Hello,

We supply drive units to builders of industrial robot arms, who fit them into the wrist. For the next series we need a servo motor with a holding brake, position feedback and an output pinion. We expect to take 2,000 a year, spares included.

The motor must give 1.7 N m continuously and 5.7 N m at peak, with 700 W rated output and speeds up to 4,500 rpm. With the power off it must hold 1.5 N m. The controller slows the arm, so the brake only holds. We want 20,000 hours at rated torque, in air of up to 40 °C and in any attitude.

It bolts to the arm's gearbox with four M6 screws on a 95 mm circle at 45 degrees, fitted from behind. It locates by a 48 mm pilot, which has a little play in our bore, because backlash is set by shifting the motor. Nothing but the pinion and its shaft may reach more than 22 mm into the bore. The pinion meets our wheel from 23 to 37 mm ahead of the mounting face: module 1.5, 11 teeth, 20 degrees, helix 15 degrees left, profile shift 0.45. There is gear oil on that side, and it must stay there. The rest of the motor must meet IP54.

Behind the face there is room for 95 by 95 mm and a length of 235 mm, not counting leads. The wrist carries this weight everywhere, so please stay under 5 kg.

The controller has a 230 V three-phase inverter, limited to 19 A, and an input for temperature sensors that trips at 130 °C. Its brake output gives 24 V and 0.5 A, and may sag by a tenth. The position board supplies 7 V at 4 kHz and reads one sine and one cosine cycle per turn. Our harness takes an eight-way plug for phases, earth, temperature and brake, and a six-way plug for position.

Regards

The designer's answer:

**What the pinion does to the motor**

The pitch diameter is 1.5 × 11 / cos 15° = 17.1 mm. A peak of 5.7 N m gives 5.7 / 0.00854 = 667 N at the pitch circle, about 720 N with the separating force, and 667 × tan 15° = 180 N of thrust. The thrust reverses with the torque. All this acts 30 mm ahead of the mounting face.

At the rated 1.7 N m, 700 W is reached at 700 / 1.7 = 412 rad/s, or 3,930 rpm. At 4,500 rpm the continuous torque is therefore 1.5 N m.

**Main choices**

| Choice | Taken | Rejected | Why |
|---|---|---|---|
| Pinion | cut into the shaft | keyed on a 10 mm shaft | root is 14.7 mm across; over a 1.4 mm keyway 0.9 mm of wall would remain |
| Front bearing | 25 mm bore | 20 mm bore | it must pass over a pinion 21.1 mm across |
| Body | extruded housing between two cast shields | one cast pot | over 196 mm, 1.5° of draft shifts the wall by 5 mm |
| Winding | 4 poles, distributed | 10 poles, a coil on each tooth | 150 Hz in the iron at 4,500 rpm instead of 375 Hz; the end turns take 14 mm at each end, and the length allows it |
| Brake | applied by springs | applied by permanent magnets | that coil must cancel a field within a band of current, and here current falls from 0.42 A cold to 0.26 A hot at 21.6 V |

From front to rear come pinion, seal, front bearing, rotor, brake, rear bearing and resolver. Brake, rear bearing and rear shield form one unit that slides on and off the shaft.

**Torque from a 63 mm stator**

The stack is 240 sheets, 86.4 mm long, with a 33 mm bore. The rotor is 32 mm across its bandage, so the air gap is 0.5 mm. Rated torque asks for a shear of 1.7 / (2π × 0.0165² × 0.0864) = 11.5 kPa in the gap, which is moderate for a motor without a fan.

Six coils of 41 turns lie in twelve slots, two coils to a phase. I estimate 1.35 mWb a pole, which gives 27 V per 1,000 rpm and 0.45 N m/A.

- Rated current is 1.7 / 0.45 = 3.8 A. Peak is 5.7 / 0.45 = 12.7 A rms, or 18 A at the crest. That leaves room for saturation if the inverter's 19 A is rms, but hardly any if it is a crest value; the buyer must say which.
- At 4,500 rpm the motor generates 27 × 4.5 = 122 V, well below 230 V.
- The 282 g of 0.75 mm wire is 71 m, or 1.33 Ω a phase at 130 °C. Copper loss is 3 × 3.8² × 1.33 = 58 W.

The body's 0.05 m² sheds about 30 W at 60 K over the air. The other 28 W, the iron's loss and 24² / 83 = 7 W from the released brake's hot coil must leave through the flange. I need the buyer's figure for the heat the gearbox can take, and the winding's temperature needs a test.

Twelve slots and four poles cog every 30°. The rotor is built in three packs, each stepped by 10°, which cancels the main part of it.

**Shaft, bearings and oil**

The neck behind the teeth is 14.5 mm, just below the root, so the hob runs out freely. At its rear end, 21 mm behind the middle of the teeth, bending is 32 × 720 × 21 / (π × 14.5³) = 51 MPa. The thrust adds up to 5 MPa, and the 1.5 mm fillet raises the sum about 1.7 times, to 95 MPa. Case-hardening steel endures some 400 MPa of reversed bending.

The bearing centres are 167 mm apart and the pinion overhangs by 40 mm. At rated torque the teeth press with 720 × 1.7 / 5.7 = 215 N, so the front bearing carries 215 × 207 / 167 = 266 N. The helix adds 54 N of thrust and the rear bearing's wave spring 60 N, an equivalent load of about 0.56 × 266 + 2 × 114 = 377 N. Against a rating of 11 kN that is about 90,000 hours at 4,500 rpm.

The front bearing is held both ways by shoulders and circlips, because the thrust reverses. The rear one floats on a wave spring: housing and shaft differ in growth by 12e-6 × 167 × 60 = 0.12 mm over 60 K. An O-ring round its outer ring stops creep.

An aluminium seat would open by 12e-6 × 47 × 60 = 0.03 mm. The front bearing therefore sits in a steel collar, which is also the 48 mm pilot and carries the shaft seal. The seal is fluororubber with two lips, and runs at π × 0.024 × 75 = 5.7 m/s. An O-ring at the collar's root seals against the gearbox face.

**Holding without power**

Six springs press with 34 N each. Two lined faces at a mean radius of 20.25 mm hold 204 × 2 × 0.35 × 0.02025 = 2.9 N m. If friction falls to 0.2, 1.65 N m remains, and 1.6 N m once wear has relaxed the springs to 198 N in all. Springs of 31 N would then hold 1.46 N m, which is too little.

The new air gap is 0.15 mm. It is set by three ground spacers 7.95 mm long, less the 4 mm disc and the 3.8 mm armature. Hot and at 21.6 V, I estimate 315 N of pull at this gap, and release up to 0.27 mm.

The coil has 1,150 turns of 0.224 mm wire, or 57.7 Ω at 20 °C. In the same room, 1,070 turns of 0.236 mm would pull a quarter harder, but draw 0.50 A at 20 °C and 0.54 A at 0 °C, which overloads the controller's output.

**Keeping the long body together**

Four M4 screws, 185 mm long, run from the rear shield into 8 mm of thread in the front one. Their ways through the housing are 170 mm long and 5 mm wide, 34 diameters, so they are extruded and not drilled. So are the keyway for the stator and the channel that takes the winding's leads past the brake.

Tightening to 2.2 kN gives 2,200 / 8.78 = 250 MPa. An aluminium body 80 K warmer adds up to 12e-6 × 80 × 205,000 = 197 MPa. Class 10.9 yields at 940 MPa.

The M6 screws lie 47.5 mm from the axis and the body's round ends at 39.4 mm at the rear shield, so a 10 mm head passes with 3.1 mm to spare.

**Pieces, materials and processes**

| Pieces | Material | Process | What it asks of the shape |
|---|---|---|---|
| Housing | 6063-T6 | extruded, sawn, bored | one section from end to end |
| Front and rear shield | A356 | gravity die cast, machined | 1.5° draft, 1.2 mm stock on seats |
| Collar, brake body | 11SMnPb30 | turned, zinc plated | round steps |
| Shaft | 16MnCr5 | turned, hobbed, case hardened, ground | neck, centres, grinding reliefs |
| Stator and rotor sheets | M270-35A | stamped | one sheet for all three rotor packs |
| Slot liners, wedges | PET film | die cut and folded; sawn from U profile | constant section |
| Balance plates, cover spacers | brass C360 | turned | bare rim for drilling the plates |
| Armature, brake plate | S235 | laser cut, ground | flat |
| Brake disc | stainless 303 | turned, milled | boss to hold it by |
| Brake hub | C45 | milled, broached | through keyway |
| Brake and bearing spacers, resolver clamps | 11SMnPb30 | turned; spacers also ground | plain rings |
| Brake springs | spring steel | coiled | 10.95 mm long as fitted |
| Rear cover | 5052-H32 | laser cut | flat disc |
| Cover gasket; label | silicone; PET film | die cut | flat |
| Tie screws | 23MnB4 | cold headed, rolled, tempered | thread at the tip only |

At 2,000 motors a year the dies for shields, section and sheets pay off. Magnets, bearings, seals, resolver, brake coil, linings, plugs and the other screws are bought.

**Fourteen wires out of the back**

Three phases, earth, two thermistor wires and two brake wires share one grommet. Six resolver wires use another. A cable tie just inboard of each grommet takes the pull, and the earth wire lies in a bow so that it is loaded last. Three thermistors in series, one on each phase, rise steeply in resistance at 130 °C.

**Building and servicing**

1. Wind and varnish the stator, and shrink it into the housing.
2. Build the rotor, magnetise and balance it.
3. Build brake and rear bearing into the rear shield, and test gap and release in the open.
4. Fit collar, front bearing and rotor to the front shield, then guide the housing over.
5. Free the brake with 24 V, slide the rear end on while turning the pinion, and fit the tie screws.
6. Fit the resolver, turn it to zero and clamp it. Close the cover, then fit the shaft seal.

The resolver, the earth screw and the cable ties are reached by lifting the cover.

**Check against the brief**

- **Torque, speed, 700 W:** voltage suffices by calculation, and current if the 19 A is rms. Continuous torque also hangs on the heat that the gearbox takes. Torque constant, and winding temperature in 40 °C air, to be tested.
- **Holding 1.5 N m:** met, 2.9 N m at a friction of 0.35. Oily or glazed linings at 0.2 need 1.5 / (2 × 0.2 × 0.02025) = 185 N, and the springs still press with 198 N at 0.27 mm, the widest gap from which the hot coil can free the brake. Worn linings with a friction below 0.19 could let the arm sink onto someone. This stays open: the controller must regularly test the closed brake with 1.5 N m from the motor, and the buyer has yet to agree to that. Hot release at 21.6 V to be tested.
- **20,000 hours:** met for bearing fatigue. Grease and seal life to be tested, and tooth fatigue to be worked out with the wheel's data.
- **Room:** met, 82 mm square and 210.5 mm long with the grommets.
- **Under 5 kg:** about 4.4 kg by estimate, to be weighed.
- **Gearbox interface:** met; the pilot reaches 19.5 mm of the 22 mm allowed.
- **IP54 and oil:** to be tested, the oil seal in every attitude. Both body seams rely on a film of sealant.
- **Controller and harness:** plugs, position signals and brake current met. The thermistors match the 130 °C trip, provided the input reads PTCs, which is a question for the buyer. The brake draws 24 / 57.7 = 0.42 A at 20 °C and 0.49 A at −20 °C, and its output gives 0.5 A; a cold start is to be tested.

Trade-offs I accept:

- The tooth flanks are not finished after hardening, which costs quietness and accuracy.
- A worn pinion means a new shaft.
- The plain PET film limits the winding to 130 °C, although its wire could run hotter.

design.py (build123d, millimetres) builds the pieces and their assembly, and ends with product, the parts list, where each made piece names the folder of its shop programs. Its other words: bodies: what moves as one, the first standing still; joins: how the copies of a body hold; joints: a tree, each at 0 in the pose drawn; after: joints that move first; stops: copies that meet at the end of a range; springs: their two ends; cables: drawn only; order: each copy with the way it comes from, and how far; show: about six seconds of the product at work; stands: false if it is held, hung or bolted down; mounted: what a wall, door or bench holds; part_of: the larger machine; in_place: wound, tied or threaded where it sits; yearly: how many are made in a year; spec: the ratings, loads, sizes and flows of such a product; drives: what moves each axis; tools: tool points with their payload. Part 1 of 2:

FILE: design.py
"""Wrist servo motor of an industrial robot: four poles, spring brake, resolver and helical pinion.

Each piece is built about its own z axis, which runs along the shaft from the pinion to the leads.
A size named *_AT is a station on that axis, measured from the flange's mounting face.
"""

from math import acos, atan, cos, degrees, hypot, radians, sin, tan

from build123d import *


# Outside
FLANGE, FLANGE_T, FLANGE_R = 82, 10, 8
BOLT_CIRCLE, BOLT_HOLE, FLUTE_R = 95, 6.6, 9  # four M6 screws into the robot's gearbox
BODY_D, BODY_FLATS, FLAT_BLEND = 78, 74, 15
DECK_W, DECK_H, DECK_R = 44, 80, 1
SWING_D = hypot(DECK_W, DECK_H)
GROOVE_W, GROOVE_L, GROOVE_X, GROOVE_Y, RIDGE_R = 4.2, 5.2, 23.2, 32.4, 0.5  # along the foot of each deck
FRONT_SEAM_AT, REAR_SEAM_AT, REAR_AT = 26, 196, 207
HOUSING_L, REAR_T = REAR_SEAM_AT - FRONT_SEAM_AT, REAR_AT - REAR_SEAM_AT
TIE_NOTCH, REAR_BLEND = 4, 2.5
COLLAR_D, COLLAR_L = 48, 19.5
LABEL_L, LABEL_W, LABEL_T, LABEL_R, LABEL_AT = 46, 17, 0.1, 1.5, 57
EDGE, LEAD_IN = 0.3, 0.5  # broken edges, and chamfers on seats
PRESS, SLIP, SNUG, BEARING_FIT, BEARING_SLIP = 0.03, 0.04, 0.02, 0.007, 0.005  # on the diameter
DRAFT, CAST_STOCK, CAST_R, PROUD = 1.5, 1.2, 1.5, 0.35  # the cast shields have draft, and stand proud of the housing

# Joints between housing and shields
TIE_X, TIE_Y, TIE_L, TIE_HOLE, TIE_WAY = 15.5, 35.5, 185, 4.5, 5
TIE_BORE, TIE_SINK, TIE_TAP, TIE_THREAD = 7.5, 4, 9.5, 16
M4_HEAD, M4_KEY, M4_SOCKET, M4_PITCH = [(7, 0), (7, 3.6), (6.3, 4)], 3, 2.2, 0.7  # as ISO 4762
TIES = [(x * TIE_X, y * TIE_Y) for x, y in ((1, 1), (-1, 1), (-1, -1), (1, -1))]
DOWEL, DOWEL_D, DOWEL_L, DOWEL_HOLE, DOWEL_DEPTH = (8.5, -36.5), 3, 8, 3.3, 5
FRONT_SPIGOT_D, FRONT_SPIGOT_L, REAR_SPIGOT_D, REAR_SPIGOT_L = 66.5, 3, 62, 4
FRONT_ROOM_D, ENTRY_D, RAW_BORE = 62, 63.5, 60
CHANNEL_W, CHANNEL_FLOOR, CHANNEL_R = 10, 32.5, 1  # the winding's leads lie in it, clear of the brake
M3_HOLE, SLEEVE_HOLE, M3_PITCH, M3_CORE, M4_CORE, TAP_SPARE = 3.4, 3.2, 0.5, 2.5, 3.3, 1.2

# Collar, front bearing 6005 C3 and shaft seal 24 x 40 x 7
SLEEVE_D, SLEEVE_FIT, SLEEVE_HEAD_D, SLEEVE_HEAD_AT, SLEEVE_TAIL_D, SLEEVE_END_AT = 54, 0.06, 57.5, 14, 53, 20
SLEEVE_CLOSES = 0.03  # pressing the collar in takes this off the bearing's seat
RING_AT, RING_BORE, RING_GROOVE_D, RING_W, RING_T, RING_PLAY = 17, 58, 59.2, 2.3, 1.5, 0.15  # snap ring SB 58, behind the collar's head
ORING_BORE, ORING_CORD, ORING_GROOVE = 51, 2, 1.5  # a face seal against its groove's outer wall: the robot's gearbox squeezes it by a quarter
FRONT_BORE, FRONT_OD, FRONT_W, FRONT_AT = 25, 47, 12, 4
SEAL_BORE, SEAL_D, SEAL_W, SEAL_AT, SEAL_STOP_D = 24, 40, 7, -7.5, 36  # the shaft's circlip, 34.2 across when spread, passes the stop
RELIEF_D, RELIEF_AT = 42, 2
BORE_CLIP_T, BORE_CLIP_D, SHAFT_CLIP_T, SHAFT_CLIP_D, CLIP_PLAY = 1.75, 49.5, 1.2, 23.9, 0.1  # DIN 472 47, DIN 471 25

# Pinion: left-handed, cut into the shaft
MODULE, TEETH, HELIX, SHIFT, PRESSURE, BACKLASH = 1.5, 11, -15, 0.45, 20, 0.08
PINION_AT, PINION_W = -37, 14
PITCH_D = MODULE * TEETH / cos(radians(HELIX))
TOPPING = 0.1  # modules taken off the addendum, which leaves tips 0.4 module wide for case hardening
TIP_D, ROOT_D = PITCH_D + 2 * MODULE * (1 + SHIFT - TOPPING), PITCH_D - 2 * MODULE * (1.25 - SHIFT)

# Stator: twelve slots
SHEET, SHEET_PITCH, SHEETS, STACK_AT = 0.35, 0.36, 240, 37  # coated sheets stack at 97%; a stack is pressed to length, give or take a sheet
STACK_L = SHEET_PITCH * SHEETS
STACK_END_AT = STACK_AT + STACK_L
STATOR_D, STATOR_BORE, SHRINK = 63, 33, 0.09
SLOTS, TOOTH_W, SLOT_GAP, SLOT_IN, SLOT_OUT, SLOT_R = 12, 4.2, 2, 17.6, 25.2, 1
NOTCHES, NOTCH_D = 4, 2.4
EAR_W, EAR_H, EAR_PLAY = 4, 1.2, 0.4  # an ear keys each lamination to the housing, whose grip falls as it warms
LINER_T, LINER_IN, LINER_CUFF = 0.25, SLOT_IN + 0.1, 3  # cuffs, wedge legs and end turns keep 3 mm between copper and earthed metal
WEDGE_T, WEDGE_LEG, WEDGE_R = 0.35, 3.2, 0.7
COIL_SPAN, COIL_LAP, TIER_R, BEND_W, TAPE_T = 90, 9, 1.5, 6, 0.2  # the end turns pass the middle of a slot by the lap, in degrees
OUTER_TIER, INNER_TIER = (25.8, 29.5, LINER_CUFF + TAPE_T, 13), (18.7, 25.2, 8, 14)  # end turns: radii, and heights over the stack
BEAD_W, BEAD_L, BEAD_H = 3, 7, 1.8

# Rotor: four poles on three packs of laminations, each a step further round
CORE_D, CORE_BORE, RIB_W, RIB_H = 26, 18, 3, 0.8
POLES, PACKS, STAGGER, MAGNET_ARC, MAGNET_D, GLUE = 4, 3, 10, 76, 31.4, 0.05
PACK_L, PACK_SHEETS = STACK_L / PACKS, SHEETS // PACKS
PACK_TURNS = [k * (360 / POLES + STAGGER) for k in (-1, 0, 1)]  # each pack takes its key in another of three notches
PACK_KEY_W, PACK_KEY_L, PACK_KEY_SEAT, PACK_KEY_WAY = 2, 20, 1.2, 1  # DIN 6885
BANDAGE_D, BANDAGE_LAP, PLATE_D, PLATE_T = 32, 2.5, MAGNET_D, 7  # balancing drills the 4.5 mm of each plate's rim that stay bare

# Brake: 204 N of springs hold 2.9 N m at a friction of 0.35, and 1.65 N m at 0.2.
# The coil, at 130 C and 21.6 V, pulls 315 N across the new gap and still releases at 0.27, where the springs press with 198 N
BRAKE_D, BRAKE_BORE, BRAKE_CIRCLE, BRAKE_BACK_AT, BRAKE_BODY_L, BRAKE_PILOT = 58, 17, 51, 169, 16, 1.5
POLE_D, COIL_D, COIL_DEPTH = 29, 44, 12
AIR_GAP, ARMATURE_T, DISC_T, DISC_D, BACK_PLATE_T, BACK_PLATE_BORE = 0.15, 3.8, 4, 45, 2.3, 35  # armature, lined disc and spacers are ground: the gap holds 0.04
LINING_BORE, LINING_T, LINING_PILOT, DISC_BOSS_D, DISC_BOSS_L = 36, 1, 0.5, 31, 3
BRAKE_BODY_AT = BRAKE_BACK_AT - BRAKE_BODY_L
ARMATURE_AT = BRAKE_BODY_AT - AIR_GAP - ARMATURE_T
DISC_AT = ARMATURE_AT - DISC_T
BACK_PLATE_AT = DISC_AT - BACK_PLATE_T
SPACER_D, SPACER_L, SPACER_NOTCH = 5.1, BRAKE_BODY_AT - DISC_AT, 5.4
SPRINGS, SPRING_D, SPRING_WIRE, SPRING_COILS, SPRING_FREE, POCKET_D, POCKET_DEPTH = 6, 5, 0.8, 7, 15.2, 5.4, 10.8
SPRING_L = POCKET_DEPTH + AIR_GAP
SPACER_ANGLE, MOUNT_ANGLE, BRAKE_TAP = 90, 30, 8.5
LEAD_SLOT_ANGLE, LEAD_SLOT_W, LEAD_SLOT_DEPTH, LEAD_SLOT_R = 194, 3, 5, 20
HUB_AF, HUB_R, HUB_BORE, HUB_L, HUB_PLAY, HUB_LEAD, HUB_GAP = 21, 5, 16, 12, 0.08, 1, 1.5
HUB_AT = ARMATURE_AT - HUB_GAP - HUB_L
KEY_W, KEY_L, KEY_SEAT, KEY_WAY = 5, 10, 3, 2.3  # DIN 6885
SET_SCREW_Z, SET_SCREW_L = 3.5, 4

# Rear shield, bearing 6201, size 15 resolver and cover
REAR_BORE, REAR_OD, REAR_W, REAR_BEARING_AT = 12, 32, 10, 172
REAR_SEAT_D, REAR_SPACER_D, REAR_SPACER_BORE = REAR_OD + 2 * BEARING_SLIP, 16, 12.1
CREEP_CORD, CREEP_GROOVE_D, CREEP_GROOVE_W = 1.5, 34.6, 2.1  # an O-ring lets the outer ring float along its seat, and keeps it from creeping round
CREEP_AT = REAR_BEARING_AT + REAR_W / 2
WAVE_L, WAVE_T, WAVE_BORE, WAVE_BITE = 2, 0.4, 26, 0.2
BOSS_D, LUG_D, STEP_D, WALL_BORE = 40, 9, 53, 26
RESOLVER_D, RESOLVER_AT, RESOLVER_RIM, RESOLVER_L, RESOLVER_CAP_D = 37, 186, 10.5, 16, 33
RESOLVER_BORE, RESOLVER_ROTOR_D, RESOLVER_ROTOR_L = 9.5, 20, 14
FLOOR_D, FLOOR_RISE, CHAMBER_D, CHAMBER_SLOPE, COVER_BOSS_D = 50, CAST_STOCK, 61, 5.5, 8
CLAMP_CIRCLE, CLAMP_ANGLE, CLAMP_D, CLAMP_T, SPOT_D = 43.4, 90, 9.5, 3, 10
CLAMP_AT, REAR_SPACER_L = RESOLVER_AT + RESOLVER_RIM, RESOLVER_AT - REAR_BEARING_AT - REAR_W
EARTH_R, EARTH_ANGLE, EARTH_LUG_T, REAR_TAP = 22, 114, 0.8, 6.6
MOUNT_BORE, MOUNT_SINK = 6, 3.2
COVER_D, COVER_T, COVER_CIRCLE, RECESS_D = 67, 1.5, 59, 67.5
GASKET_T, GASKET_SQUEEZED, GASKET_R, COVER_SPACER_D = 1.5, 1.2, 1, 5
COVER_AT = REAR_AT - COVER_T
RECESS_AT = COVER_AT - GASKET_SQUEEZED

# Shaft behind the pinion
NECK_D, NECK_R, TRACK_AT, SHOULDER_D = 14.5, 1.5, -9, 29
TRACK_LEAD_D, TRACK_LEAD_L, TRACK_END_AT = 21.5, 2.7, 0  # the seal's lead-in is to DIN 3760, and the bearing passes clear of its track
SEAT_AT, SEAT_END_AT, HUB_STOP_D, TAIL_D, JOURNAL_END_AT = STACK_AT - PLATE_T, 132, 17.5, 15.8, RESOLVER_AT - 1
THREAD_D, THREAD_PITCH, THREAD_AT, THREAD_RELIEF_D, SHAFT_END_AT = 8, 0.75, 200, 6.8, 204.7
GRIND_RELIEF, RELIEF_W, CENTRE_D = 0.25, 1.5, 3

# Leads and plugs
LEAD_R, POWER_ANGLE, FEEDBACK_ANGLE, LEAD_HOLE = 24.5, 180, 25, 7
POWER_GROMMET, FEEDBACK_GROMMET = (6.2, 7.5, 11, 7), (3.8, 6, 9, 3.8)  # bore, hole in the cover, flange, membrane
GROMMET_LIP, GROMMET_NOSE, MEMBRANE_T, FAN = 1.2, 3.5, 1, 1.3  # the wires fan out, so that the membrane closes round each
BUSH_BORE, BUSH_SINK, BUSH_GRIP, BUSH_FLANGE_T, BUSH_BARB = 5.8, 2, 8.3, 1, 0.35
POWER_TIE_BORE, POWER_TIE_W, POWER_TIE_T, FEEDBACK_TIE_W, FEEDBACK_TIE_T = 5.5, 2.5, 1.2, 1.8, 0.9
PHASE_WIRE, SIGNAL_WIRE, RESOLVER_WIRE = 1.8, 1.2, 0.9
POWER_BUNDLE = [*[(PHASE_WIRE, place) for place in ((1.3, 0), (-1.3, 0), (0, -1.3), (0, 1.3))],
                *[(SIGNAL_WIRE, place) for place in ((-1.5, 1.5), (-1.5, -1.5), (1.5, 1.5), (1.5, -1.5))]]  # each wire's size and place, by pin
PLUG_L, PLUG_W, PLUG_H, PLUG_NOSE, PLUG_STEP, PLUG_POCKET = 25, 14.6, 10.5, 2.5, 0.5, 9
POWER_PITCH, POWER_X, POWER_BARREL, POWER_PIN = 4, -2.4, 3, 2
SIGNAL_PITCH, SIGNAL_X, SIGNAL_BARREL, SIGNAL_PIN = 2, 4.9, 1.5, 0.6
CONTACT_AT, CONTACT_L, PIN_ROOM = 2.5, 23, 1.2  # the pins end 2 mm inside their pockets
ROUND_PLUG_D, ROUND_PLUG_L, ROUND_PLUG_CIRCLE = 6.5, 30, 2.8

UP, DOWN = (Align.CENTER, Align.CENTER, Align.MIN), (Align.CENTER, Align.CENTER, Align.MAX)


def polar(radius, angle):
    return radius * cos(radians(angle)), radius * sin(radians(angle))


def ring_of(diameter, count, first):
    """Points spaced evenly round a circle."""
    return [polar(diameter / 2, first + 360 * k / count) for k in range(count)]


BOLTS, COVER_SCREWS = ring_of(BOLT_CIRCLE, 4, 45), ring_of(COVER_CIRCLE, 4, 45)
SPACERS, MOUNTS = ring_of(BRAKE_CIRCLE, 3, SPACER_ANGLE), ring_of(BRAKE_CIRCLE, 3, MOUNT_ANGLE)
POCKETS, CLAMPS = ring_of(BRAKE_CIRCLE, SPRINGS, 0), ring_of(CLAMP_CIRCLE, 3, CLAMP_ANGLE)
EARTH, POWER_WAY, FEEDBACK_WAY = polar(EARTH_R, EARTH_ANGLE), polar(LEAD_R, POWER_ANGLE), polar(LEAD_R, FEEDBACK_ANGLE)
FEEDBACK_BUNDLE = [(RESOLVER_WIRE, place) for place in ring_of(2 * RESOLVER_WIRE, 6, FEEDBACK_ANGLE)]


def half_section(outline):
    """The face to revolve about z, from its corners as (diameter, z) or (diameter, z, radius)."""
    with BuildSketch(Plane.XZ) as section:
        Polygon(*[(d / 2, z) for d, z, *_ in outline], align=None)
        for d, z, radius in [corner for corner in outline if len(corner) == 3]:
            fillet(section.vertices().sort_by_distance((d / 2, z))[0], radius)
    return section.sketch


def bush(bore, outside, length, inner=EDGE, outer=EDGE):
    """The corners of a plain ring with chamfered edges."""
    return [(bore + 2 * inner, 0), (outside - 2 * outer, 0), (outside, outer), (outside, length - outer),
            (outside - 2 * outer, length), (bore + 2 * inner, length), (bore, length - inner), (bore, inner)]


def drilled(size, depth):
    """The corners of a blind hole that opens at z = 0, with its drill's point."""
    return [(0, 0), (size, 0), (size, -depth), (0, -depth - 0.3 * size)]


def tapped(size, core, depth):
    return [(0, 0), (size, 0), (size, -depth), (core, -depth), *drilled(core, depth + TAP_SPARE)[2:]]


def hole_shape(outline):
    """A turned body, to be taken out of a piece at each of its places."""
    with BuildPart() as shape:
        revolve(half_section(outline), Axis.Z)
    return shape.part


def edges_at(part, z0, z1, d0, d1, about=((0, 0),)):
    """The edges whose middles lie between two heights, and between two diameters about any of some spots."""
    return [edge for edge in part.edges() for x, y, z in [edge @ 0.5]
            if z0 - 0.01 < z < z1 + 0.01 and any(d0 < 2 * hypot(x - u, y - v) < d1 for u, v in about)]


def body_outline():
    """The section that housing and shields share: a round with two side flats and two undercut decks."""
    with BuildSketch() as outline:
        Circle(BODY_D / 2)
        Rectangle(BODY_FLATS, DECK_H, mode=Mode.INTERSECT)
        RectangleRounded(DECK_W, DECK_H, DECK_R)
        with GridLocations(2 * GROOVE_X, 2 * GROOVE_Y, 2, 2):
            SlotCenterToCenter(GROOVE_L, GROOVE_W, rotation=90, mode=Mode.SUBTRACT)
        fillet([v for v in outline.vertices() if abs(abs(v.X) - BODY_FLATS / 2) < 0.01], FLAT_BLEND)
        ridges = [v for v in outline.vertices() if abs(abs(v.X) - GROOVE_X) < GROOVE_W and abs(hypot(v.X, v.Y) - BODY_D / 2) < 0.01]
        lips = [v for v in outline.vertices() if abs(abs(v.X) - DECK_W / 2) < 0.01 and GROOVE_Y < abs(v.Y) < DECK_H / 2 - 2 * DECK_R]
        fillet(ridges + lips, RIDGE_R)
    return outline.sketch


def drafted_body(z0, z1, seam):
    """A shield's part of the body, between two heights; it narrows upward."""
    outline = body_outline()
    with BuildPart() as body:
        for z in (z0, z1):
            with BuildSketch(Plane.XY.offset(z)):
                add(outline)
                offset(amount=PROUD + (seam - z) * tan(radians(DRAFT)))
        loft(ruled=True)
    return body.part


# ---------------------------------------------------------------- frame


def front_casting():
    """The front shield as it leaves the die, which parts at the back of the flange."""
    seam, end = FRONT_SEAM_AT + CAST_STOCK, FRONT_SEAM_AT + FRONT_SPIGOT_L + CAST_STOCK
    core, room, spigot = SLEEVE_D - 2 * CAST_STOCK, FRONT_ROOM_D - 2 * CAST_STOCK, FRONT_SPIGOT_D + 2 * CAST_STOCK
    with BuildPart() as casting:
        with BuildSketch(Plane.XY.offset(FLANGE_T)):
            RectangleRounded(FLANGE, FLANGE, FLANGE_R)
        extrude(amount=-FLANGE_T - CAST_STOCK, taper=DRAFT)
        add(drafted_body(FLANGE_T, seam, FRONT_SEAM_AT))
        with Locations((0, 0, seam)):
            Cone(spigot / 2 + 0.2, spigot / 2, end - seam, align=UP)
        with Locations(*[(x, y, FLANGE_T) for x, y in BOLTS]):  # flutes make room for the washers
            Cone(FLUTE_R, FLUTE_R + 0.5, seam - FLANGE_T, align=UP, mode=Mode.SUBTRACT)
        fillet([edge for edge in edges_at(casting, FLANGE_T, FLANGE_T, BODY_FLATS, FLANGE - 1) if abs((edge @ 0.5).Y) < DECK_W / 2], CAST_R)
        fillet(edges_at(casting, seam, seam, spigot, spigot + 1), CAST_STOCK)
        shelf = SLEEVE_END_AT + CAST_STOCK
        revolve(half_section([(0, -CAST_STOCK), (core, -CAST_STOCK), (core - 1, FLANGE_T), (core, shelf), (room - 1, shelf + 1, CAST_R),
                              (room, end), (0, end)]), Axis.Z, mode=Mode.SUBTRACT)
    return casting.part


FRONT_BORE_LINE = [(SLEEVE_D + 2 * EDGE, 0), (SLEEVE_D, EDGE), (SLEEVE_D, SLEEVE_HEAD_AT - LEAD_IN), (SLEEVE_D + 2 * LEAD_IN, SLEEVE_HEAD_AT),
                   (RING_BORE, SLEEVE_HEAD_AT), (RING_BORE, SLEEVE_END_AT - EDGE), (RING_BORE + 2 * EDGE, SLEEVE_END_AT), (FRONT_ROOM_D, SLEEVE_END_AT),
                   (FRONT_ROOM_D, FRONT_SEAM_AT + FRONT_SPIGOT_L)]
FRONT_SPIGOT_LINE = [(FRONT_SPIGOT_D - SLIP - 2 * LEAD_IN, FRONT_SEAM_AT + FRONT_SPIGOT_L), (FRONT_SPIGOT_D - SLIP, FRONT_SEAM_AT + FRONT_SPIGOT_L - LEAD_IN),
                     (FRONT_SPIGOT_D - SLIP, FRONT_SEAM_AT)]


def make_front_shield():
    beyond = 2 * FLANGE
    with BuildPart() as shield:
        add(front_casting())
        revolve(half_section([(0, -5), (beyond, -5), (beyond, 0), *FRONT_BORE_LINE, *FRONT_SPIGOT_LINE, (beyond, FRONT_SEAM_AT),
                              (beyond, FRONT_SEAM_AT + 10), (0, FRONT_SEAM_AT + 10)]), Axis.Z, mode=Mode.SUBTRACT)
        with Locations((0, 0, RING_AT)):
            Cylinder(RING_GROOVE_D / 2, RING_T + RING_PLAY, align=UP, mode=Mode.SUBTRACT)
        with Locations(*BOLTS):
            Cylinder(BOLT_HOLE / 2, FLANGE_T, align=UP, mode=Mode.SUBTRACT)
        with Locations(*[(x, y, FRONT_SEAM_AT) for x, y in TIES]):
            add(hole_shape(tapped(4, M4_CORE, TIE_TAP)), mode=Mode.SUBTRACT)
        with Locations((*DOWEL, FRONT_SEAM_AT)):
            add(hole_shape(drilled(DOWEL_D, DOWEL_DEPTH)), mode=Mode.SUBTRACT)
    return shield.part


COLLAR_OUTSIDE = [(COLLAR_D - 2, -COLLAR_L), (COLLAR_D, 1 - COLLAR_L), (COLLAR_D, ORING_GROOVE), (SLEEVE_D + SLEEVE_FIT - 2 * EDGE, ORING_GROOVE),
                  (SLEEVE_D + SLEEVE_FIT, ORING_GROOVE + EDGE), (SLEEVE_D + SLEEVE_FIT, SLEEVE_HEAD_AT)]
COLLAR_HEAD = [(SLEEVE_HEAD_D, SLEEVE_HEAD_AT), (SLEEVE_HEAD_D, RING_AT), (SLEEVE_TAIL_D, RING_AT), (SLEEVE_TAIL_D, SLEEVE_END_AT - EDGE),
               (SLEEVE_TAIL_D - 2 * EDGE, SLEEVE_END_AT)]
COLLAR_SEAL_BORE = [(SEAL_D + 2, -COLLAR_L), (SEAL_D, 2 - COLLAR_L), (SEAL_D, SEAL_AT + SEAL_W), (SEAL_STOP_D, SEAL_AT + SEAL_W)]
FRONT_SEAT_D = FRONT_OD + SLEEVE_CLOSES
COLLAR_BEARING_BORE = [(FRONT_SEAT_D + 2 * LEAD_IN, SLEEVE_END_AT), (FRONT_SEAT_D, SLEEVE_END_AT - LEAD_IN), (FRONT_SEAT_D, FRONT_AT), (RELIEF_D, FRONT_AT),
                       (RELIEF_D, RELIEF_AT), (SEAL_STOP_D, RELIEF_AT)]


def make_collar():
    """The motor's pilot. It is also the steel sleeve that carries seal and front bearing in the aluminium shield.

    The seat is bored oversize, and the collar's own fit closes it to 47 J6. Only the k5 journal then takes from the bearing's
    13 to 28 microns of clearance, about 10. The collar's head and a snap ring take the pinion's thrust both ways.
    """
    with BuildPart() as collar:
        revolve(half_section([*COLLAR_OUTSIDE, *COLLAR_HEAD, *COLLAR_BEARING_BORE, *COLLAR_SEAL_BORE[::-1]]), Axis.Z)
        with Locations((0, 0, FRONT_AT + FRONT_W)):
            Cylinder(BORE_CLIP_D / 2, BORE_CLIP_T + CLIP_PLAY, align=UP, mode=Mode.SUBTRACT)
    return collar.part


HOUSING_BORE = [(FRONT_SPIGOT_D + 2 * LEAD_IN, 0), (FRONT_SPIGOT_D, LEAD_IN), (FRONT_SPIGOT_D, FRONT_SPIGOT_L + 0.5), (ENTRY_D + 1, FRONT_SPIGOT_L + 0.5),
                (ENTRY_D, FRONT_SPIGOT_L + 1), (ENTRY_D, STACK_AT - FRONT_SEAM_AT - 2), (STATOR_D, STACK_AT - FRONT_SEAM_AT - 1),
                (STATOR_D, STACK_END_AT - FRONT_SEAM_AT), (REAR_SPIGOT_D, STACK_END_AT - FRONT_SEAM_AT), (REAR_SPIGOT_D, HOUSING_L - LEAD_IN),
                (REAR_SPIGOT_D + 2 * LEAD_IN, HOUSING_L)]


def keyed_round(diameter, play=0):
    """A round with the stator's ear on its underside, or with the way for that ear."""
    with BuildSketch() as outline:
        Circle(diameter / 2)
        Rectangle(EAR_W + play, STATOR_D / 2 + EAR_H + play, align=(Align.CENTER, Align.MAX))
    return outline.sketch


def housing_section():
    """The extruded section; its bore leaves stock for boring."""
    with BuildSketch() as section:
        add(body_outline())
        add(keyed_round(RAW_BORE, EAR_PLAY), mode=Mode.SUBTRACT)
        with PolarLocations(CHANNEL_FLOOR / 2, 1, POWER_ANGLE):
            RectangleRounded(CHANNEL_FLOOR, CHANNEL_W, CHANNEL_R, mode=Mode.SUBTRACT)
        with Locations(*TIES):
            Circle(TIE_WAY / 2, mode=Mode.SUBTRACT)
    return section.sketch


def make_housing():
    with BuildPart() as housing:
        with BuildSketch():
            add(housing_section())
        extrude(amount=HOUSING_L)
        revolve(half_section([(0, 0), *HOUSING_BORE, (0, HOUSING_L)]), Axis.Z, mode=Mode.SUBTRACT)
        with Locations(Location((*DOWEL, 0), (180, 0, 0)), Location((*DOWEL, HOUSING_L))):
            add(hole_shape(drilled(DOWEL_HOLE, DOWEL_DEPTH)), mode=Mode.SUBTRACT)
    return housing.part


# The rear shield's own z starts at the rear seam.
BOSS_Z, WALL_Z, STEP_Z = BRAKE_BACK_AT - REAR_SEAM_AT, REAR_BEARING_AT + REAR_W + WAVE_L - REAR_SEAM_AT, RESOLVER_AT - REAR_SEAM_AT
RECESS_Z, HEEL_Z = RECESS_AT - REAR_SEAM_AT, CLAMP_AT - REAR_SEAM_AT


def rear_blend():
    """The bounds of the rear shield's outside: the edges of its rear face are rounded, on both sides and both decks."""
    grow = PROUD + 0.1
    with BuildPart() as sides:
        with BuildSketch(Plane.XY.offset(REAR_T)) as outline:
            Circle(BODY_D / 2 + grow)
            Rectangle(BODY_FLATS + 2 * grow, 2 * DECK_H, mode=Mode.INTERSECT)
            fillet([v for v in outline.vertices() if abs(v.Y) > 1], FLAT_BLEND + grow)
        extrude(amount=-2 * REAR_T)
        fillet(sides.edges().group_by(Axis.Z)[-1], REAR_BLEND)
    with BuildPart() as bounds:
        with Locations((0, 0, REAR_T)):
            Box(DECK_W + 2 * grow, DECK_H + 2 * grow, 2 * REAR_T, align=DOWN)
        fillet(bounds.edges().filter_by(Axis.X).group_by(Axis.Z)[-1], REAR_BLEND)
        add(sides.part)
    return bounds.part


def rear_casting():
    """The rear shield as it leaves the die, which parts just inside the seam. Its rear face stays as cast."""
    s, slope = CAST_STOCK, 2 * tan(radians(DRAFT))
    top, face, land = REAR_T, BOSS_Z - s, RECESS_Z + s
    spigot, pocket = REAR_SPIGOT_D + 2 * s, RESOLVER_D - 2 * s
    with BuildPart() as casting:
        add(drafted_body(-s, top + s, 0))
        add(rear_blend(), mode=Mode.INTERSECT)
        revolve(half_section([(0, face), (BOSS_D, face), (BOSS_D + slope * (STEP_Z - face), STEP_Z), (STEP_D, STEP_Z, CAST_R),
                              (STEP_D + 2, -REAR_SPIGOT_L - s, CAST_R), (spigot, -REAR_SPIGOT_L - s), (spigot + 0.4, -s), (0, -s)]), Axis.Z)
        with BuildSketch(Plane.XY.offset(-s)):  # lugs for the brake
            with PolarLocations(BRAKE_CIRCLE / 2 - LUG_D / 2, 3, MOUNT_ANGLE):
                SlotCenterToCenter(LUG_D, LUG_D)
        extrude(amount=face + s, taper=DRAFT)
        with BuildPart(mode=Mode.SUBTRACT):  # wiring chamber and the resolver's pocket
            revolve(half_section([(0, STEP_Z + s), (pocket - 0.8, STEP_Z + s, CAST_R), (pocket, FLOOR_RISE),
                                  (FLOOR_D + 2.5, FLOOR_RISE, CAST_R), (CHAMBER_D - 0.4, CHAMBER_SLOPE, CAST_R), (CHAMBER_D, land),
                                  (RECESS_D - 2 * s - 0.3, land), (RECESS_D - 2 * s, top), (0, top)]), Axis.Z)
            with Locations(*COVER_SCREWS):
                Cone(COVER_BOSS_D / 2 + 0.35, COVER_BOSS_D / 2, land, align=UP, mode=Mode.SUBTRACT)
        fillet(edges_at(casting, FLOOR_RISE, land - 0.1, 0, COVER_BOSS_D + 1, COVER_SCREWS), CAST_R)
        fillet(casting.edges().filter_by(GeomType.PARABOLA), CAST_R)  # where the lugs meet the boss
        fillet(edges_at(casting, -s, -s, spigot, spigot + 1), CAST_R)
    return casting.part


REAR_BEARING_BORE = [(REAR_SEAT_D + 2 * LEAD_IN, BOSS_Z), (REAR_SEAT_D, BOSS_Z + LEAD_IN), (REAR_SEAT_D, WALL_Z), (WALL_BORE, WALL_Z)]
CREEP_Z = CREEP_AT - CREEP_GROOVE_W / 2 - REAR_SEAM_AT
RESOLVER_BORE_LINE = [(FLOOR_D, FLOOR_RISE + 0.4), (FLOOR_D, 0), (RESOLVER_D + 2 * EDGE, 0), (RESOLVER_D, -EDGE), (RESOLVER_D, STEP_Z), (WALL_BORE, STEP_Z)]
RECESS_LINE = [(RECESS_D + 2 * EDGE, REAR_T), (RECESS_D, REAR_T - EDGE), (RECESS_D, RECESS_Z), (FLOOR_D, RECESS_Z)]
REAR_SPIGOT_LINE = [(REAR_SPIGOT_D - 1.5, -REAR_SPIGOT_L - CAST_STOCK), (REAR_SPIGOT_D - SLIP, 1 - REAR_SPIGOT_L), (REAR_SPIGOT_D - SLIP, 0)]


def make_rear_shield():
    beyond = 2 * FLANGE
    with BuildPart() as shield:
        add(rear_casting())
        revolve(half_section([(0, BOSS_Z - 5), (beyond, BOSS_Z - 5), (beyond, 0), *REAR_SPIGOT_LINE[::-1], (REAR_SPIGOT_LINE[0][0], BOSS_Z),
                              *REAR_BEARING_BORE, *RESOLVER_BORE_LINE[::-1], *RECESS_LINE[::-1], (beyond, REAR_T), (beyond, REAR_T + 5),
                              (0, REAR_T + 5)]), Axis.Z, mode=Mode.SUBTRACT)
        with Locations((0, 0, CREEP_Z)):
            Cylinder(CREEP_GROOVE_D / 2, CREEP_GROOVE_W, align=UP, mode=Mode.SUBTRACT)
        with Locations(*[(x, y, REAR_T) for x, y in TIES]):
            CounterBoreHole(TIE_HOLE / 2, TIE_BORE / 2, TIE_SINK, REAR_T)
        with BuildSketch(Plane.XY.offset(REAR_T)):  # the counterbores open through the decks
            with Locations(*[(x, y * DECK_H / 2 / TIE_Y) for x, y in TIES]):
                Rectangle(TIE_NOTCH, DECK_H - 2 * TIE_Y)
        extrude(amount=-TIE_SINK, mode=Mode.SUBTRACT)
        with Locations(*MOUNTS):
            Cylinder(M3_HOLE / 2, -BOSS_Z, align=DOWN, mode=Mode.SUBTRACT)
            with Locations((0, 0, -MOUNT_SINK)):
                Cylinder(MOUNT_BORE / 2, REAR_T + MOUNT_SINK, align=UP, mode=Mode.SUBTRACT)
        with Locations(*CLAMPS, EARTH, *[(x, y, RECESS_Z) for x, y in COVER_SCREWS]):
            add(hole_shape(tapped(3, M3_CORE, REAR_TAP)), mode=Mode.SUBTRACT)
        with Locations(*[(x, y, HEEL_Z) for x, y in CLAMPS], (*POWER_WAY, -BUSH_SINK)):  # seats for the clamps' heels and the bush's barb
            Cylinder(SPOT_D / 2, REAR_T, align=UP, mode=Mode.SUBTRACT)
        with Locations((*POWER_WAY, STEP_Z)):
            Cylinder(LEAD_HOLE / 2, RECESS_Z - STEP_Z, align=UP, mode=Mode.SUBTRACT)
        with Locations(Location((*DOWEL, 0), (180, 0, 0))):
            add(hole_shape(drilled(DOWEL_D, DOWEL_DEPTH)), mode=Mode.SUBTRACT)
    return shield.part


def cover_outline(hole):
    with BuildSketch() as outline:
        Circle(COVER_D / 2)
        with Locations(*COVER_SCREWS):
            Circle(hole / 2, mode=Mode.SUBTRACT)
    return outline.sketch


def make_rear_cover():
    with BuildPart() as cover:
        with BuildSketch():
            add(cover_outline(M3_HOLE))
            for way, grommet in ((POWER_WAY, POWER_GROMMET), (FEEDBACK_WAY, FEEDBACK_GROMMET)):
                with Locations(way):
                    Circle(grommet[1] / 2, mode=Mode.SUBTRACT)
        extrude(amount=COVER_T)
    return cover.part


def make_cover_gasket():
    with BuildSketch() as window:
        Circle(CHAMBER_D / 2)
        with Locations(*COVER_SCREWS):
            Circle(COVER_BOSS_D / 2, mode=Mode.SUBTRACT)
        fillet([v for v in window.vertices() if abs(v.X) > 1 and abs(v.Y) > 1], GASKET_R)
    with BuildPart() as gasket:
        with BuildSketch():
            add(cover_outline(COVER_SPACER_D))
            add(window.sketch, mode=Mode.SUBTRACT)
        extrude(amount=GASKET_T)
    return gasket.part


def make_cover_spacer():
    """It sits in the gasket, so that the screw clamps metal and the gasket is squeezed by a fifth."""
    return tube(SLEEVE_HOLE, COVER_SPACER_D, GASKET_SQUEEZED)


def make_label():
    with BuildPart() as label:
        with BuildSketch():
            RectangleRounded(LABEL_L, LABEL_W, LABEL_R)
        extrude(amount=LABEL_T)
    return label.part


# ---------------------------------------------------------------- stator


def slot_half_width(x, inset=0):
    """A slot widens outward, so that the teeth beside it are parallel."""
    half_pitch = radians(180 / SLOTS)
    return x * tan(half_pitch) - (TOOTH_W / 2 + inset) / cos(half_pitch)


def slot_room(inner, inset):
    """A slot's room from the radius inner outward, less a lining of inset."""
    outer = SLOT_OUT - inset
    with BuildSketch() as room:
        Polygon((inner, -slot_half_width(inner, inset)), (outer, -slot_half_width(outer, inset)),
                (outer, slot_half_width(outer, inset)), (inner, slot_half_width(inner, inset)), align=None)
        fillet(room.vertices().group_by(Axis.X)[-1], SLOT_R - inset)
    return room.sketch


def make_stator_lamination():
    with BuildPart() as lamination:
        with BuildSketch():
            add(keyed_round(STATOR_D + SHRINK))
            Circle(STATOR_BORE / 2, mode=Mode.SUBTRACT)
            with PolarLocations(0, SLOTS):
                add(slot_room(SLOT_IN, 0), mode=Mode.SUBTRACT)
            with PolarLocations(STATOR_BORE / 2, SLOTS):
                Rectangle(SLOT_OUT - SLOT_IN, SLOT_GAP, mode=Mode.SUBTRACT)
            with PolarLocations(STATOR_D / 2, NOTCHES, 180 / SLOTS):  # they line the stack up, and take its weld beads
                Circle(NOTCH_D / 2, mode=Mode.SUBTRACT)
        extrude(amount=SHEET)
    return lamination.part


def make_slot_liner():
    with BuildPart() as liner:
        with BuildSketch():
            add(slot_room(LINER_IN, 0))  # its legs lap the wedge
            add(slot_room(SLOT_IN, LINER_T), mode=Mode.SUBTRACT)
        extrude(amount=STACK_L + 2 * LINER_CUFF)
    return liner.part


def wedge_section():
    """A U that closes the slot's mouth; its legs lie inside the liner's, and lap them by 3 mm."""
    tips = SLOT_IN + WEDGE_LEG
    with BuildSketch() as section:
        for inset, mode in ((0, Mode.ADD), (WEDGE_T, Mode.SUBTRACT)):
            corners = [(x, side * slot_half_width(x, LINER_T + inset)) for x, side in ((SLOT_IN + inset, -1), (tips, -1), (tips, 1), (SLOT_IN + inset, 1))]
            with BuildSketch(mode=mode) as outline:
                Polygon(*corners, align=None)
                fillet(outline.vertices().group_by(Axis.X)[0], WEDGE_R - inset)
    return section.sketch


def make_slot_wedge():
    with BuildPart() as wedge:
        extrude(wedge_section(), STACK_L + 2 * LINER_CUFF)
    return wedge.part


def coil_side():
    """The room that liner and wedge leave in a slot."""
    with BuildSketch() as room:
        add(slot_room(SLOT_IN + WEDGE_R, LINER_T))
        add(wedge_section(), mode=Mode.SUBTRACT)
    return room.sketch


def tier_section(tier, angle, base=0, grow=0):
    """The section of a coil's end turns at some angle round the axis, over a stack that ends at z = base."""
    r0, r1, z0, z1 = tier
    with BuildSketch(Plane.XZ.rotated((0, 0, angle))) as section:
        with Locations(((r0 + r1) / 2, base + (z0 + z1) / 2)):
            RectangleRounded(r1 - r0 + 2 * grow, z1 - z0 + 2 * grow, TIER_R + grow)
    return section.sketch


def coil(tier, bend):
    """41 turns of 0.75 mm wire: two sides in slots a pole apart, joined by end turns on a tier. bend: how high the sides rise."""
    cuff, side = STACK_L / 2 + LINER_CUFF, coil_side()
    with BuildPart() as half:
        with BuildSketch():
            with PolarLocations(0, 2, 0, 2 * COIL_SPAN):
                add(side)
        extrude(amount=STACK_L / 2 + bend)
        with Locations((0, 0, cuff)):  # beyond the cuffs the sides lean away from the rotor
            Cylinder(INNER_TIER[0] + TAPE_T, bend, align=UP, mode=Mode.SUBTRACT)
        revolve(tier_section(tier, -COIL_LAP, STACK_L / 2), Axis.Z, COIL_SPAN + 2 * COIL_LAP)
        if tier[0] > SLOT_OUT:  # the outer tier lies over the yoke, and the sides bend out to it
            with Locations((0, 0, cuff + 2 * TAPE_T)), PolarLocations(SLOT_OUT - 0.5, 2, 0, 2 * COIL_SPAN):
                Box(5, BEND_W, bend - LINER_CUFF - 2 * TAPE_T, align=UP)
        mirror(about=Plane.XY)
    return half.part


def make_outer_coil():
    return coil(OUTER_TIER, INNER_TIER[2] - 0.5)


def make_inner_coil():
    return coil(INNER_TIER, INNER_TIER[2] + 3)


def make_outer_tape():
    """It wraps an outer coil's end turns against housing, yoke and inner tier; it is open inward where the sides and the leads come in."""
    with BuildPart() as tape:
        revolve(tier_section(OUTER_TIER, -COIL_LAP - 0.5, grow=TAPE_T), Axis.Z, COIL_SPAN + 2 * COIL_LAP + 1)
        revolve(tier_section(OUTER_TIER, -COIL_LAP), Axis.Z, COIL_SPAN + 2 * COIL_LAP, mode=Mode.SUBTRACT)
        with PolarLocations(SLOT_OUT, 2, 0, 2 * COIL_SPAN):
            Box(5.4, BEND_W + 2 * TAPE_T, INNER_TIER[3], align=UP, mode=Mode.SUBTRACT)
    return tape.part


def make_inner_tape():
    """It wraps an inner coil's end turns where they cross the sides of the other two phases."""
    start = COIL_LAP + 2
    with BuildPart() as tape:
        for grow, mode in ((TAPE_T, Mode.ADD), (0, Mode.SUBTRACT)):
            revolve(tier_section(INNER_TIER, start, grow=grow), Axis.Z, COIL_SPAN - 2 * start, mode=mode)
    return tape.part


def make_thermistor():
    with BuildPart() as bead:
        Box(BEAD_W, BEAD_L, BEAD_H, align=UP)
        fillet(bead.edges().filter_by(Axis.Z), 1)
    return bead.part


# ---------------------------------------------------------------- rotor


def pinion_outline():
    """The pinion's transverse section, with a tooth on +x."""
    transverse = atan(tan(radians(PRESSURE)) / cos(radians(HELIX)))
    base = PITCH_D / 2 * cos(transverse)
    thickness = MODULE * (radians(90) + 2 * SHIFT * tan(radians(PRESSURE))) / cos(radians(HELIX)) - BACKLASH

    def half_angle(r):
        roll = acos(base / r)
        return degrees(thickness / PITCH_D + tan(transverse) - transverse - tan(roll) + roll)

    radii = [base + 0.05 + (TIP_D / 2 - base - 0.05) * k / 4 for k in range(5)]
    flank = [(ROOT_D / 2, 180 / TEETH - 2), (ROOT_D / 2 + 0.25, half_angle(radii[0]) + 0.8), *[(r, half_angle(r)) for r in radii]]
    with BuildSketch() as outline:
        with BuildLine():
            for middle in [360 * k / TEETH for k in range(TEETH)]:
                rising, falling = ([polar(r, middle + side * a) for r, a in flank] for side in (-1, 1))
                Spline(*rising)
                ThreePointArc(rising[-1], polar(TIP_D / 2, middle), falling[-1])
                Spline(*falling)
                ThreePointArc(falling[0], polar(ROOT_D / 2, middle + 180 / TEETH), polar(ROOT_D / 2, middle + 360 / TEETH - flank[0][1]))
        make_face()
    return outline.sketch


def step_down(at, big, small, lead=LEAD_IN):
    """The corners of a shoulder, with a chamfer on its larger diameter."""
    return [(big, at - lead), (big - 2 * lead, at), (small, at)]


JOURNAL_D, REAR_JOURNAL_D = FRONT_BORE + BEARING_FIT, REAR_BORE - BEARING_SLIP
SEAT_D, HUB_SEAT_D, RESOLVER_SEAT_D = CORE_BORE + PRESS, HUB_BORE - SNUG, RESOLVER_BORE - SNUG
SHAFT_NOSE = [(TIP_D - 2, PINION_AT), (TIP_D, PINION_AT + 1), (TIP_D, PINION_AT + PINION_W)]
SHAFT_TRACK = [(TRACK_LEAD_D, TRACK_AT), (SEAL_BORE, TRACK_AT + TRACK_LEAD_L), (SEAL_BORE, TRACK_END_AT)]
SHAFT_JOURNAL = [*SHAFT_TRACK, (JOURNAL_D, TRACK_END_AT + 1), (JOURNAL_D, FRONT_AT + FRONT_W), (SHOULDER_D, FRONT_AT + FRONT_W)]
SHAFT_MIDDLE = [*step_down(SEAT_AT, SHOULDER_D, SEAT_D, EDGE), (SEAT_D, SEAT_END_AT), (HUB_STOP_D, SEAT_END_AT + 1)]
SHAFT_TAIL = [(HUB_STOP_D, HUB_AT), (HUB_SEAT_D, HUB_AT), (HUB_SEAT_D, HUB_AT + HUB_L), (TAIL_D, HUB_AT + HUB_L + 1),
              *step_down(REAR_BEARING_AT, TAIL_D, REAR_JOURNAL_D, EDGE), *step_down(JOURNAL_END_AT, REAR_JOURNAL_D, RESOLVER_SEAT_D, LEAD_IN),
              *step_down(THREAD_AT - RELIEF_W, RESOLVER_SEAT_D, THREAD_D, EDGE), (THREAD_D, SHAFT_END_AT - LEAD_IN), (THREAD_D - 2 * LEAD_IN, SHAFT_END_AT)]
SHAFT_GROOVES = [  # (diameter, start, width): circlip, two grinding reliefs and the thread's relief
    (SHAFT_CLIP_D, FRONT_AT - SHAFT_CLIP_T - CLIP_PLAY, SHAFT_CLIP_T + CLIP_PLAY), (FRONT_BORE - 2 * GRIND_RELIEF, FRONT_AT + FRONT_W - RELIEF_W, RELIEF_W),
    (REAR_BORE - 2 * GRIND_RELIEF, REAR_BEARING_AT, RELIEF_W), (THREAD_RELIEF_D, THREAD_AT - RELIEF_W, RELIEF_W)]
CENTRE_DEPTH = CENTRE_D / 2 / tan(radians(30))
KEY_AT = HUB_AT + HUB_L / 2
PACK_KEYS_AT = [STACK_AT + (k + 0.5) * PACK_L for k in range(PACKS)]


def make_shaft():
    teeth, twist = pinion_outline(), degrees(2 * PINION_W * tan(radians(HELIX)) / PITCH_D)
    with BuildPart() as shaft:
        for share in (0, 1 / 3, 2 / 3, 1):
            with BuildSketch(Plane.XY.offset(PINION_AT + share * PINION_W)):
                add(teeth, rotation=share * twist)
        loft()
        revolve(half_section([(TIP_D - 3, PINION_AT - 0.5), (TIP_D + 2, PINION_AT - 0.5), (TIP_D + 2, PINION_AT + 2)]), Axis.Z, mode=Mode.SUBTRACT)
        revolve(half_section([(0, PINION_AT + PINION_W), (NECK_D, PINION_AT + PINION_W), (NECK_D, TRACK_AT, NECK_R), *SHAFT_JOURNAL,
                              *SHAFT_MIDDLE, *SHAFT_TAIL, (0, SHAFT_END_AT)]), Axis.Z)
        for d, start, width in SHAFT_GROOVES:
            revolve(half_section([(d, start), (d + 3, start), (d + 3, start + width), (d, start + width)]), Axis.Z, mode=Mode.SUBTRACT)
        for end, inward in ((PINION_AT, 1), (SHAFT_END_AT, -1)):  # centres
            revolve(half_section([(0, end), (CENTRE_D, end), (0, end + inward * CENTRE_DEPTH)]), Axis.Z, mode=Mode.SUBTRACT)
        with BuildSketch(Plane.YZ.offset(HUB_BORE / 2 - KEY_SEAT)):  # seat of the brake hub's key
            with Locations((0, KEY_AT)):
                SlotOverall(KEY_L, KEY_W, rotation=90)
        with BuildSketch(Plane.YZ.offset(CORE_BORE / 2 - PACK_KEY_SEAT)):  # seats of the packs' keys
            with Locations(*[(0, station) for station in PACK_KEYS_AT]):
                SlotOverall(PACK_KEY_L, PACK_KEY_W, rotation=90)
        extrude(amount=KEY_W, mode=Mode.SUBTRACT)
    return shaft.part


def make_rotor_lamination():
    """Four ribs hold the magnets in place within 0.1 mm, and three notches give the packs their stagger."""
    with BuildPart() as lamination:
        with BuildSketch():
            Circle(CORE_D / 2)
            with PolarLocations(CORE_D / 2, POLES, 180 / POLES):
                RectangleRounded(2 * RIB_H, RIB_W, EDGE)
            Circle(CORE_BORE / 2, mode=Mode.SUBTRACT)
            with Locations(*[Location(polar(CORE_BORE / 2, -turn), -turn) for turn in PACK_TURNS]):
                Rectangle(2 * PACK_KEY_WAY, PACK_KEY_W + SLIP, mode=Mode.SUBTRACT)
        extrude(amount=SHEET)
    return lamination.part


def make_balance_plate():
    with BuildPart() as plate:
        revolve(half_section(bush(CORE_BORE, PLATE_D, PLATE_T, LEAD_IN)), Axis.Z)
    return plate.part


def make_magnet():
    inside, length = CORE_D + 2 * GLUE, PACK_L - GLUE
    with BuildPart() as magnet:
        revolve(half_section([(inside, 0), (MAGNET_D, 0), (MAGNET_D, length), (inside, length)]), Axis.Z, MAGNET_ARC)
    return magnet.part


def tube(bore, outside, length):
    with BuildPart() as piece:
        Cylinder(outside / 2, length, align=UP)
        Cylinder(bore / 2, length, align=UP, mode=Mode.SUBTRACT)
    return piece.part


def make_bandage():
    """It laps both balance plates, whose own fit eases in the heat."""
    return tube(MAGNET_D, BANDAGE_D, STACK_L + 2 * BANDAGE_LAP)


# ---------------------------------------------------------------- brake

BRAKE_OUTSIDE = [(BRAKE_D - 2 * EDGE, 0), (BRAKE_D, EDGE), (BRAKE_D, BRAKE_BODY_L - EDGE), (BRAKE_D - 2 * EDGE, BRAKE_BODY_L), (REAR_OD - SNUG, BRAKE_BODY_L),
                 (REAR_OD - SNUG, BRAKE_BODY_L + BRAKE_PILOT - EDGE), (REAR_OD - SNUG - 2 * EDGE, BRAKE_BODY_L + BRAKE_PILOT)]


def make_brake_body():
    """The pot magnet. Its pole faces are at z = 0, and its pilot enters the rear bearing's seat, to 1.5 mm from the bearing."""
    with BuildPart() as body:
        revolve(half_section([(BRAKE_BORE, 0), (POLE_D, 0), (POLE_D, COIL_DEPTH), (COIL_D, COIL_DEPTH), (COIL_D, 0), *BRAKE_OUTSIDE,
                              (BRAKE_BORE, BRAKE_BODY_L + BRAKE_PILOT)]), Axis.Z)
        with Locations(*POCKETS):
            Cylinder(POCKET_D / 2, POCKET_DEPTH, align=UP, mode=Mode.SUBTRACT)
        with Locations(*[Location(p, (180, 0, 0)) for p in SPACERS], *[Location((x, y, BRAKE_BODY_L)) for x, y in MOUNTS]):
            add(hole_shape(tapped(3, M3_CORE, BRAKE_TAP)), mode=Mode.SUBTRACT)
        with BuildSketch(Plane.XY.offset(BRAKE_BODY_L - LEAD_SLOT_DEPTH)):  # way out for the coil's leads
            with PolarLocations(LEAD_SLOT_R + BRAKE_D / 4, 1, LEAD_SLOT_ANGLE):
                SlotCenterToCenter(BRAKE_D / 2, LEAD_SLOT_W)
        extrude(amount=LEAD_SLOT_DEPTH + BRAKE_PILOT, mode=Mode.SUBTRACT)
    return body.part


def make_brake_coil():
    return tube(POLE_D + 0.2, COIL_D - 0.2, COIL_DEPTH - 0.5)


def make_brake_armature():
    with BuildPart() as armature:
        with BuildSketch():
            Circle(BRAKE_D / 2)
            Circle(BRAKE_BORE / 2, mode=Mode.SUBTRACT)
            with PolarLocations(BRAKE_CIRCLE / 2 + SPACER_NOTCH / 2, 3, SPACER_ANGLE):  # the spacers guide it and take its torque
                SlotCenterToCenter(SPACER_NOTCH, SPACER_NOTCH, mode=Mode.SUBTRACT)
        extrude(amount=ARMATURE_T)
    return armature.part


def make_brake_plate():
    with BuildPart() as plate:
        with BuildSketch():
            Circle(BRAKE_D / 2)
            Circle(BACK_PLATE_BORE / 2, mode=Mode.SUBTRACT)
            with Locations(*SPACERS):
                Circle(M3_HOLE / 2, mode=Mode.SUBTRACT)
        extrude(amount=BACK_PLATE_T)
    return plate.part


# The disc's z starts at the face of its front lining.
LINING_SEAT_D = LINING_BORE - 0.1
DISC_FRONT = [(DISC_BOSS_D - 2 * EDGE, -DISC_BOSS_L), (DISC_BOSS_D, EDGE - DISC_BOSS_L), (DISC_BOSS_D, LINING_T - LINING_PILOT),
              (LINING_SEAT_D, LINING_T - LINING_PILOT), (LINING_SEAT_D, LINING_T), (DISC_D, LINING_T)]

DISC_REAR = [(LINING_SEAT_D, DISC_T - LINING_T + LINING_PILOT), (LINING_SEAT_D, DISC_T - LINING_T), (DISC_D, DISC_T - LINING_T)]


def disc_square():
    with BuildSketch() as outline:
        RectangleRounded(HUB_AF, HUB_AF, HUB_R - 0.5, rotation=45)
    return outline.sketch


def make_brake_disc():
    """The carrier of the two linings, in steel that takes no flux. It runs clear of the spacers, which keep it within the hub's lead-in until the hub enters."""
    with BuildPart() as disc:
        revolve(half_section([(0, -DISC_BOSS_L), *DISC_FRONT, *DISC_REAR[::-1], (0, DISC_REAR[0][1])]), Axis.Z)
        extrude(disc_square(), DISC_T, both=True, mode=Mode.SUBTRACT)
    return disc.part


def make_brake_lining():
    return tube(LINING_BORE, DISC_D, LINING_T)


def hub_outline():
    with BuildSketch() as outline:
        RectangleRounded(HUB_AF - HUB_PLAY, HUB_AF - HUB_PLAY, HUB_R, rotation=45)
    return outline.sketch


def make_brake_hub():
    with BuildPart() as hub:
        with BuildSketch():
            add(hub_outline())
        extrude(amount=HUB_L)
        chamfer(hub.edges().group_by(Axis.Z)[-1], HUB_LEAD)
        revolve(half_section([(0, 0), (HUB_BORE + 2 * EDGE, 0), (HUB_BORE, EDGE), (HUB_BORE, HUB_L), (0, HUB_L)]), Axis.Z, mode=Mode.SUBTRACT)
        Box(HUB_BORE / 2 + KEY_WAY, KEY_W, HUB_L, align=(Align.MIN, Align.CENTER, Align.MIN), mode=Mode.SUBTRACT)
        with Locations(Location((0, 0, SET_SCREW_Z), (-90, 0, 0))):  # M3, for the set screw
            Cylinder(3 / 2, HUB_AF, align=UP, mode=Mode.SUBTRACT)
    return hub.part


def make_brake_spacer():
    return tube(SLEEVE_HOLE, SPACER_D, SPACER_L)


def make_brake_spring():
    return tube(SPRING_D - 2 * SPRING_WIRE, SPRING_D, SPRING_L)


# ---------------------------------------------------------------- resolver


def make_bearing_spacer():
    """Through it the resolver's nut clamps the rear bearing's inner ring, so that the whole rear end slides on and off the shaft."""
    return tube(REAR_SPACER_BORE, REAR_SPACER_D, REAR_SPACER_L)


def make_resolver_clamp():
    """A thick washer from the resolver's rim to a seat in the shield: it tips to suit their heights, and half its screw's force bears on each."""
    return tube(M3_HOLE, CLAMP_D, CLAMP_T)


def make_resolver_stator():
    bore, outside = RESOLVER_ROTOR_D + 0.6, RESOLVER_D - SNUG
    with BuildPart() as stator:
        revolve(half_section([(bore, 0), (outside - 2 * EDGE, 0), (outside, EDGE), (outside, RESOLVER_RIM), (RESOLVER_CAP_D, RESOLVER_RIM),
                              (RESOLVER_CAP_D, RESOLVER_L), (bore, RESOLVER_L)]), Axis.Z)
    return stator.part


def make_resolver_rotor():
    return tube(RESOLVER_BORE, RESOLVER_ROTOR_D, RESOLVER_ROTOR_L)


# ---------------------------------------------------------------- standard parts


def socket_screw(head, key, socket_depth, size, length):
    """A screw from the corners of its head, with a hexagon socket."""
    top = head[-1][1]
    with BuildPart() as screw:
        revolve(half_section([(0, -length), (0.77 * size, -length), (size, 0.12 * size - length), (size, 0), *head, (0, top)]), Axis.Z)
        with BuildSketch(Plane.XY.offset(top)):
            RegularPolygon(key / 2, 6, major_radius=False)
        extrude(amount=-socket_depth, mode=Mode.SUBTRACT)
    return screw.part


def make_tie_screw():
    """Class 10.9, tightened to 2.2 kN; the warm housing stretches it to half its yield."""
    return socket_screw(M4_HEAD, M4_KEY, M4_SOCKET, 4, TIE_L)


def make_brake_screw():
    return socket_screw([(5.5, 0), (5.5, 2.7), (5, 3)], 2.5, 1.65, 3, 30)


def button_screw(length):
    return socket_screw([(5.7, 0), (5.7, 0.25), (5.2, 0.66), (4, 1.3), (2.6, 1.65)], 2, 1, 3, length)


def make_plate_screw():
    return button_screw(16)


def make_button_screw():
    return button_screw(8)


def make_earth_screw():
    return button_screw(6)


def make_set_screw():
    with BuildPart() as screw:
        revolve(half_section([(0, -SET_SCREW_L), (2.3, -SET_SCREW_L), (3, 0.35 - SET_SCREW_L), (3, 0), (0, 0)]), Axis.Z)
        with BuildSketch():
            RegularPolygon(1.5 / 2, 6, major_radius=False)
        extrude(amount=-1.5, mode=Mode.SUBTRACT)
    return screw.part


def make_dowel():
    with BuildPart() as dowel:
        Cylinder(DOWEL_D / 2, DOWEL_L, align=UP)
        chamfer(dowel.edges().filter_by(GeomType.CIRCLE), EDGE)
    return dowel.part


def make_resolver_nut():
    with BuildPart() as nut:
        with BuildSketch():
            RegularPolygon(6.5, 6, major_radius=False)
        extrude(amount=4)
        revolve(half_section([(THREAD_D, 0), (13, 0), (15.2, 0.8), (15.2, 3.2), (13, 4), (THREAD_D, 4)]), Axis.Z, mode=Mode.INTERSECT)
    return nut.part


def parallel_key(width, length):
    with BuildPart() as key:
        with BuildSketch(Plane.YZ):
            SlotOverall(length, width, rotation=90)
        extrude(amount=width)
    return key.part


def make_key():
    return parallel_key(KEY_W, KEY_L)


def make_pack_key():
    return parallel_key(PACK_KEY_W, PACK_KEY_L)


def bearing_ring(bore, outside, width, inner):
    """One ring of a sealed ball bearing; balls and seals are drawn with the outer one."""
    split = bore + 0.32 * (outside - bore)
    if inner:
        return tube(bore, split, width)
    with BuildPart() as ring:
        add(tube(split + 0.6, outside, width))
        chamfer(ring.edges().filter_by(GeomType.CIRCLE).group_by(SortBy.RADIUS)[-1], EDGE)
    return ring.part


def make_front_bearing_inner():
    return bearing_ring(FRONT_BORE, FRONT_OD, FRONT_W, True)


def make_front_bearing_outer():
    return bearing_ring(FRONT_BORE, FRONT_OD, FRONT_W, False)


def make_rear_bearing_inner():
    return bearing_ring(REAR_BORE, REAR_OD, REAR_W, True)


def make_rear_bearing_outer():
    return bearing_ring(REAR_BORE, REAR_OD, REAR_W, False)
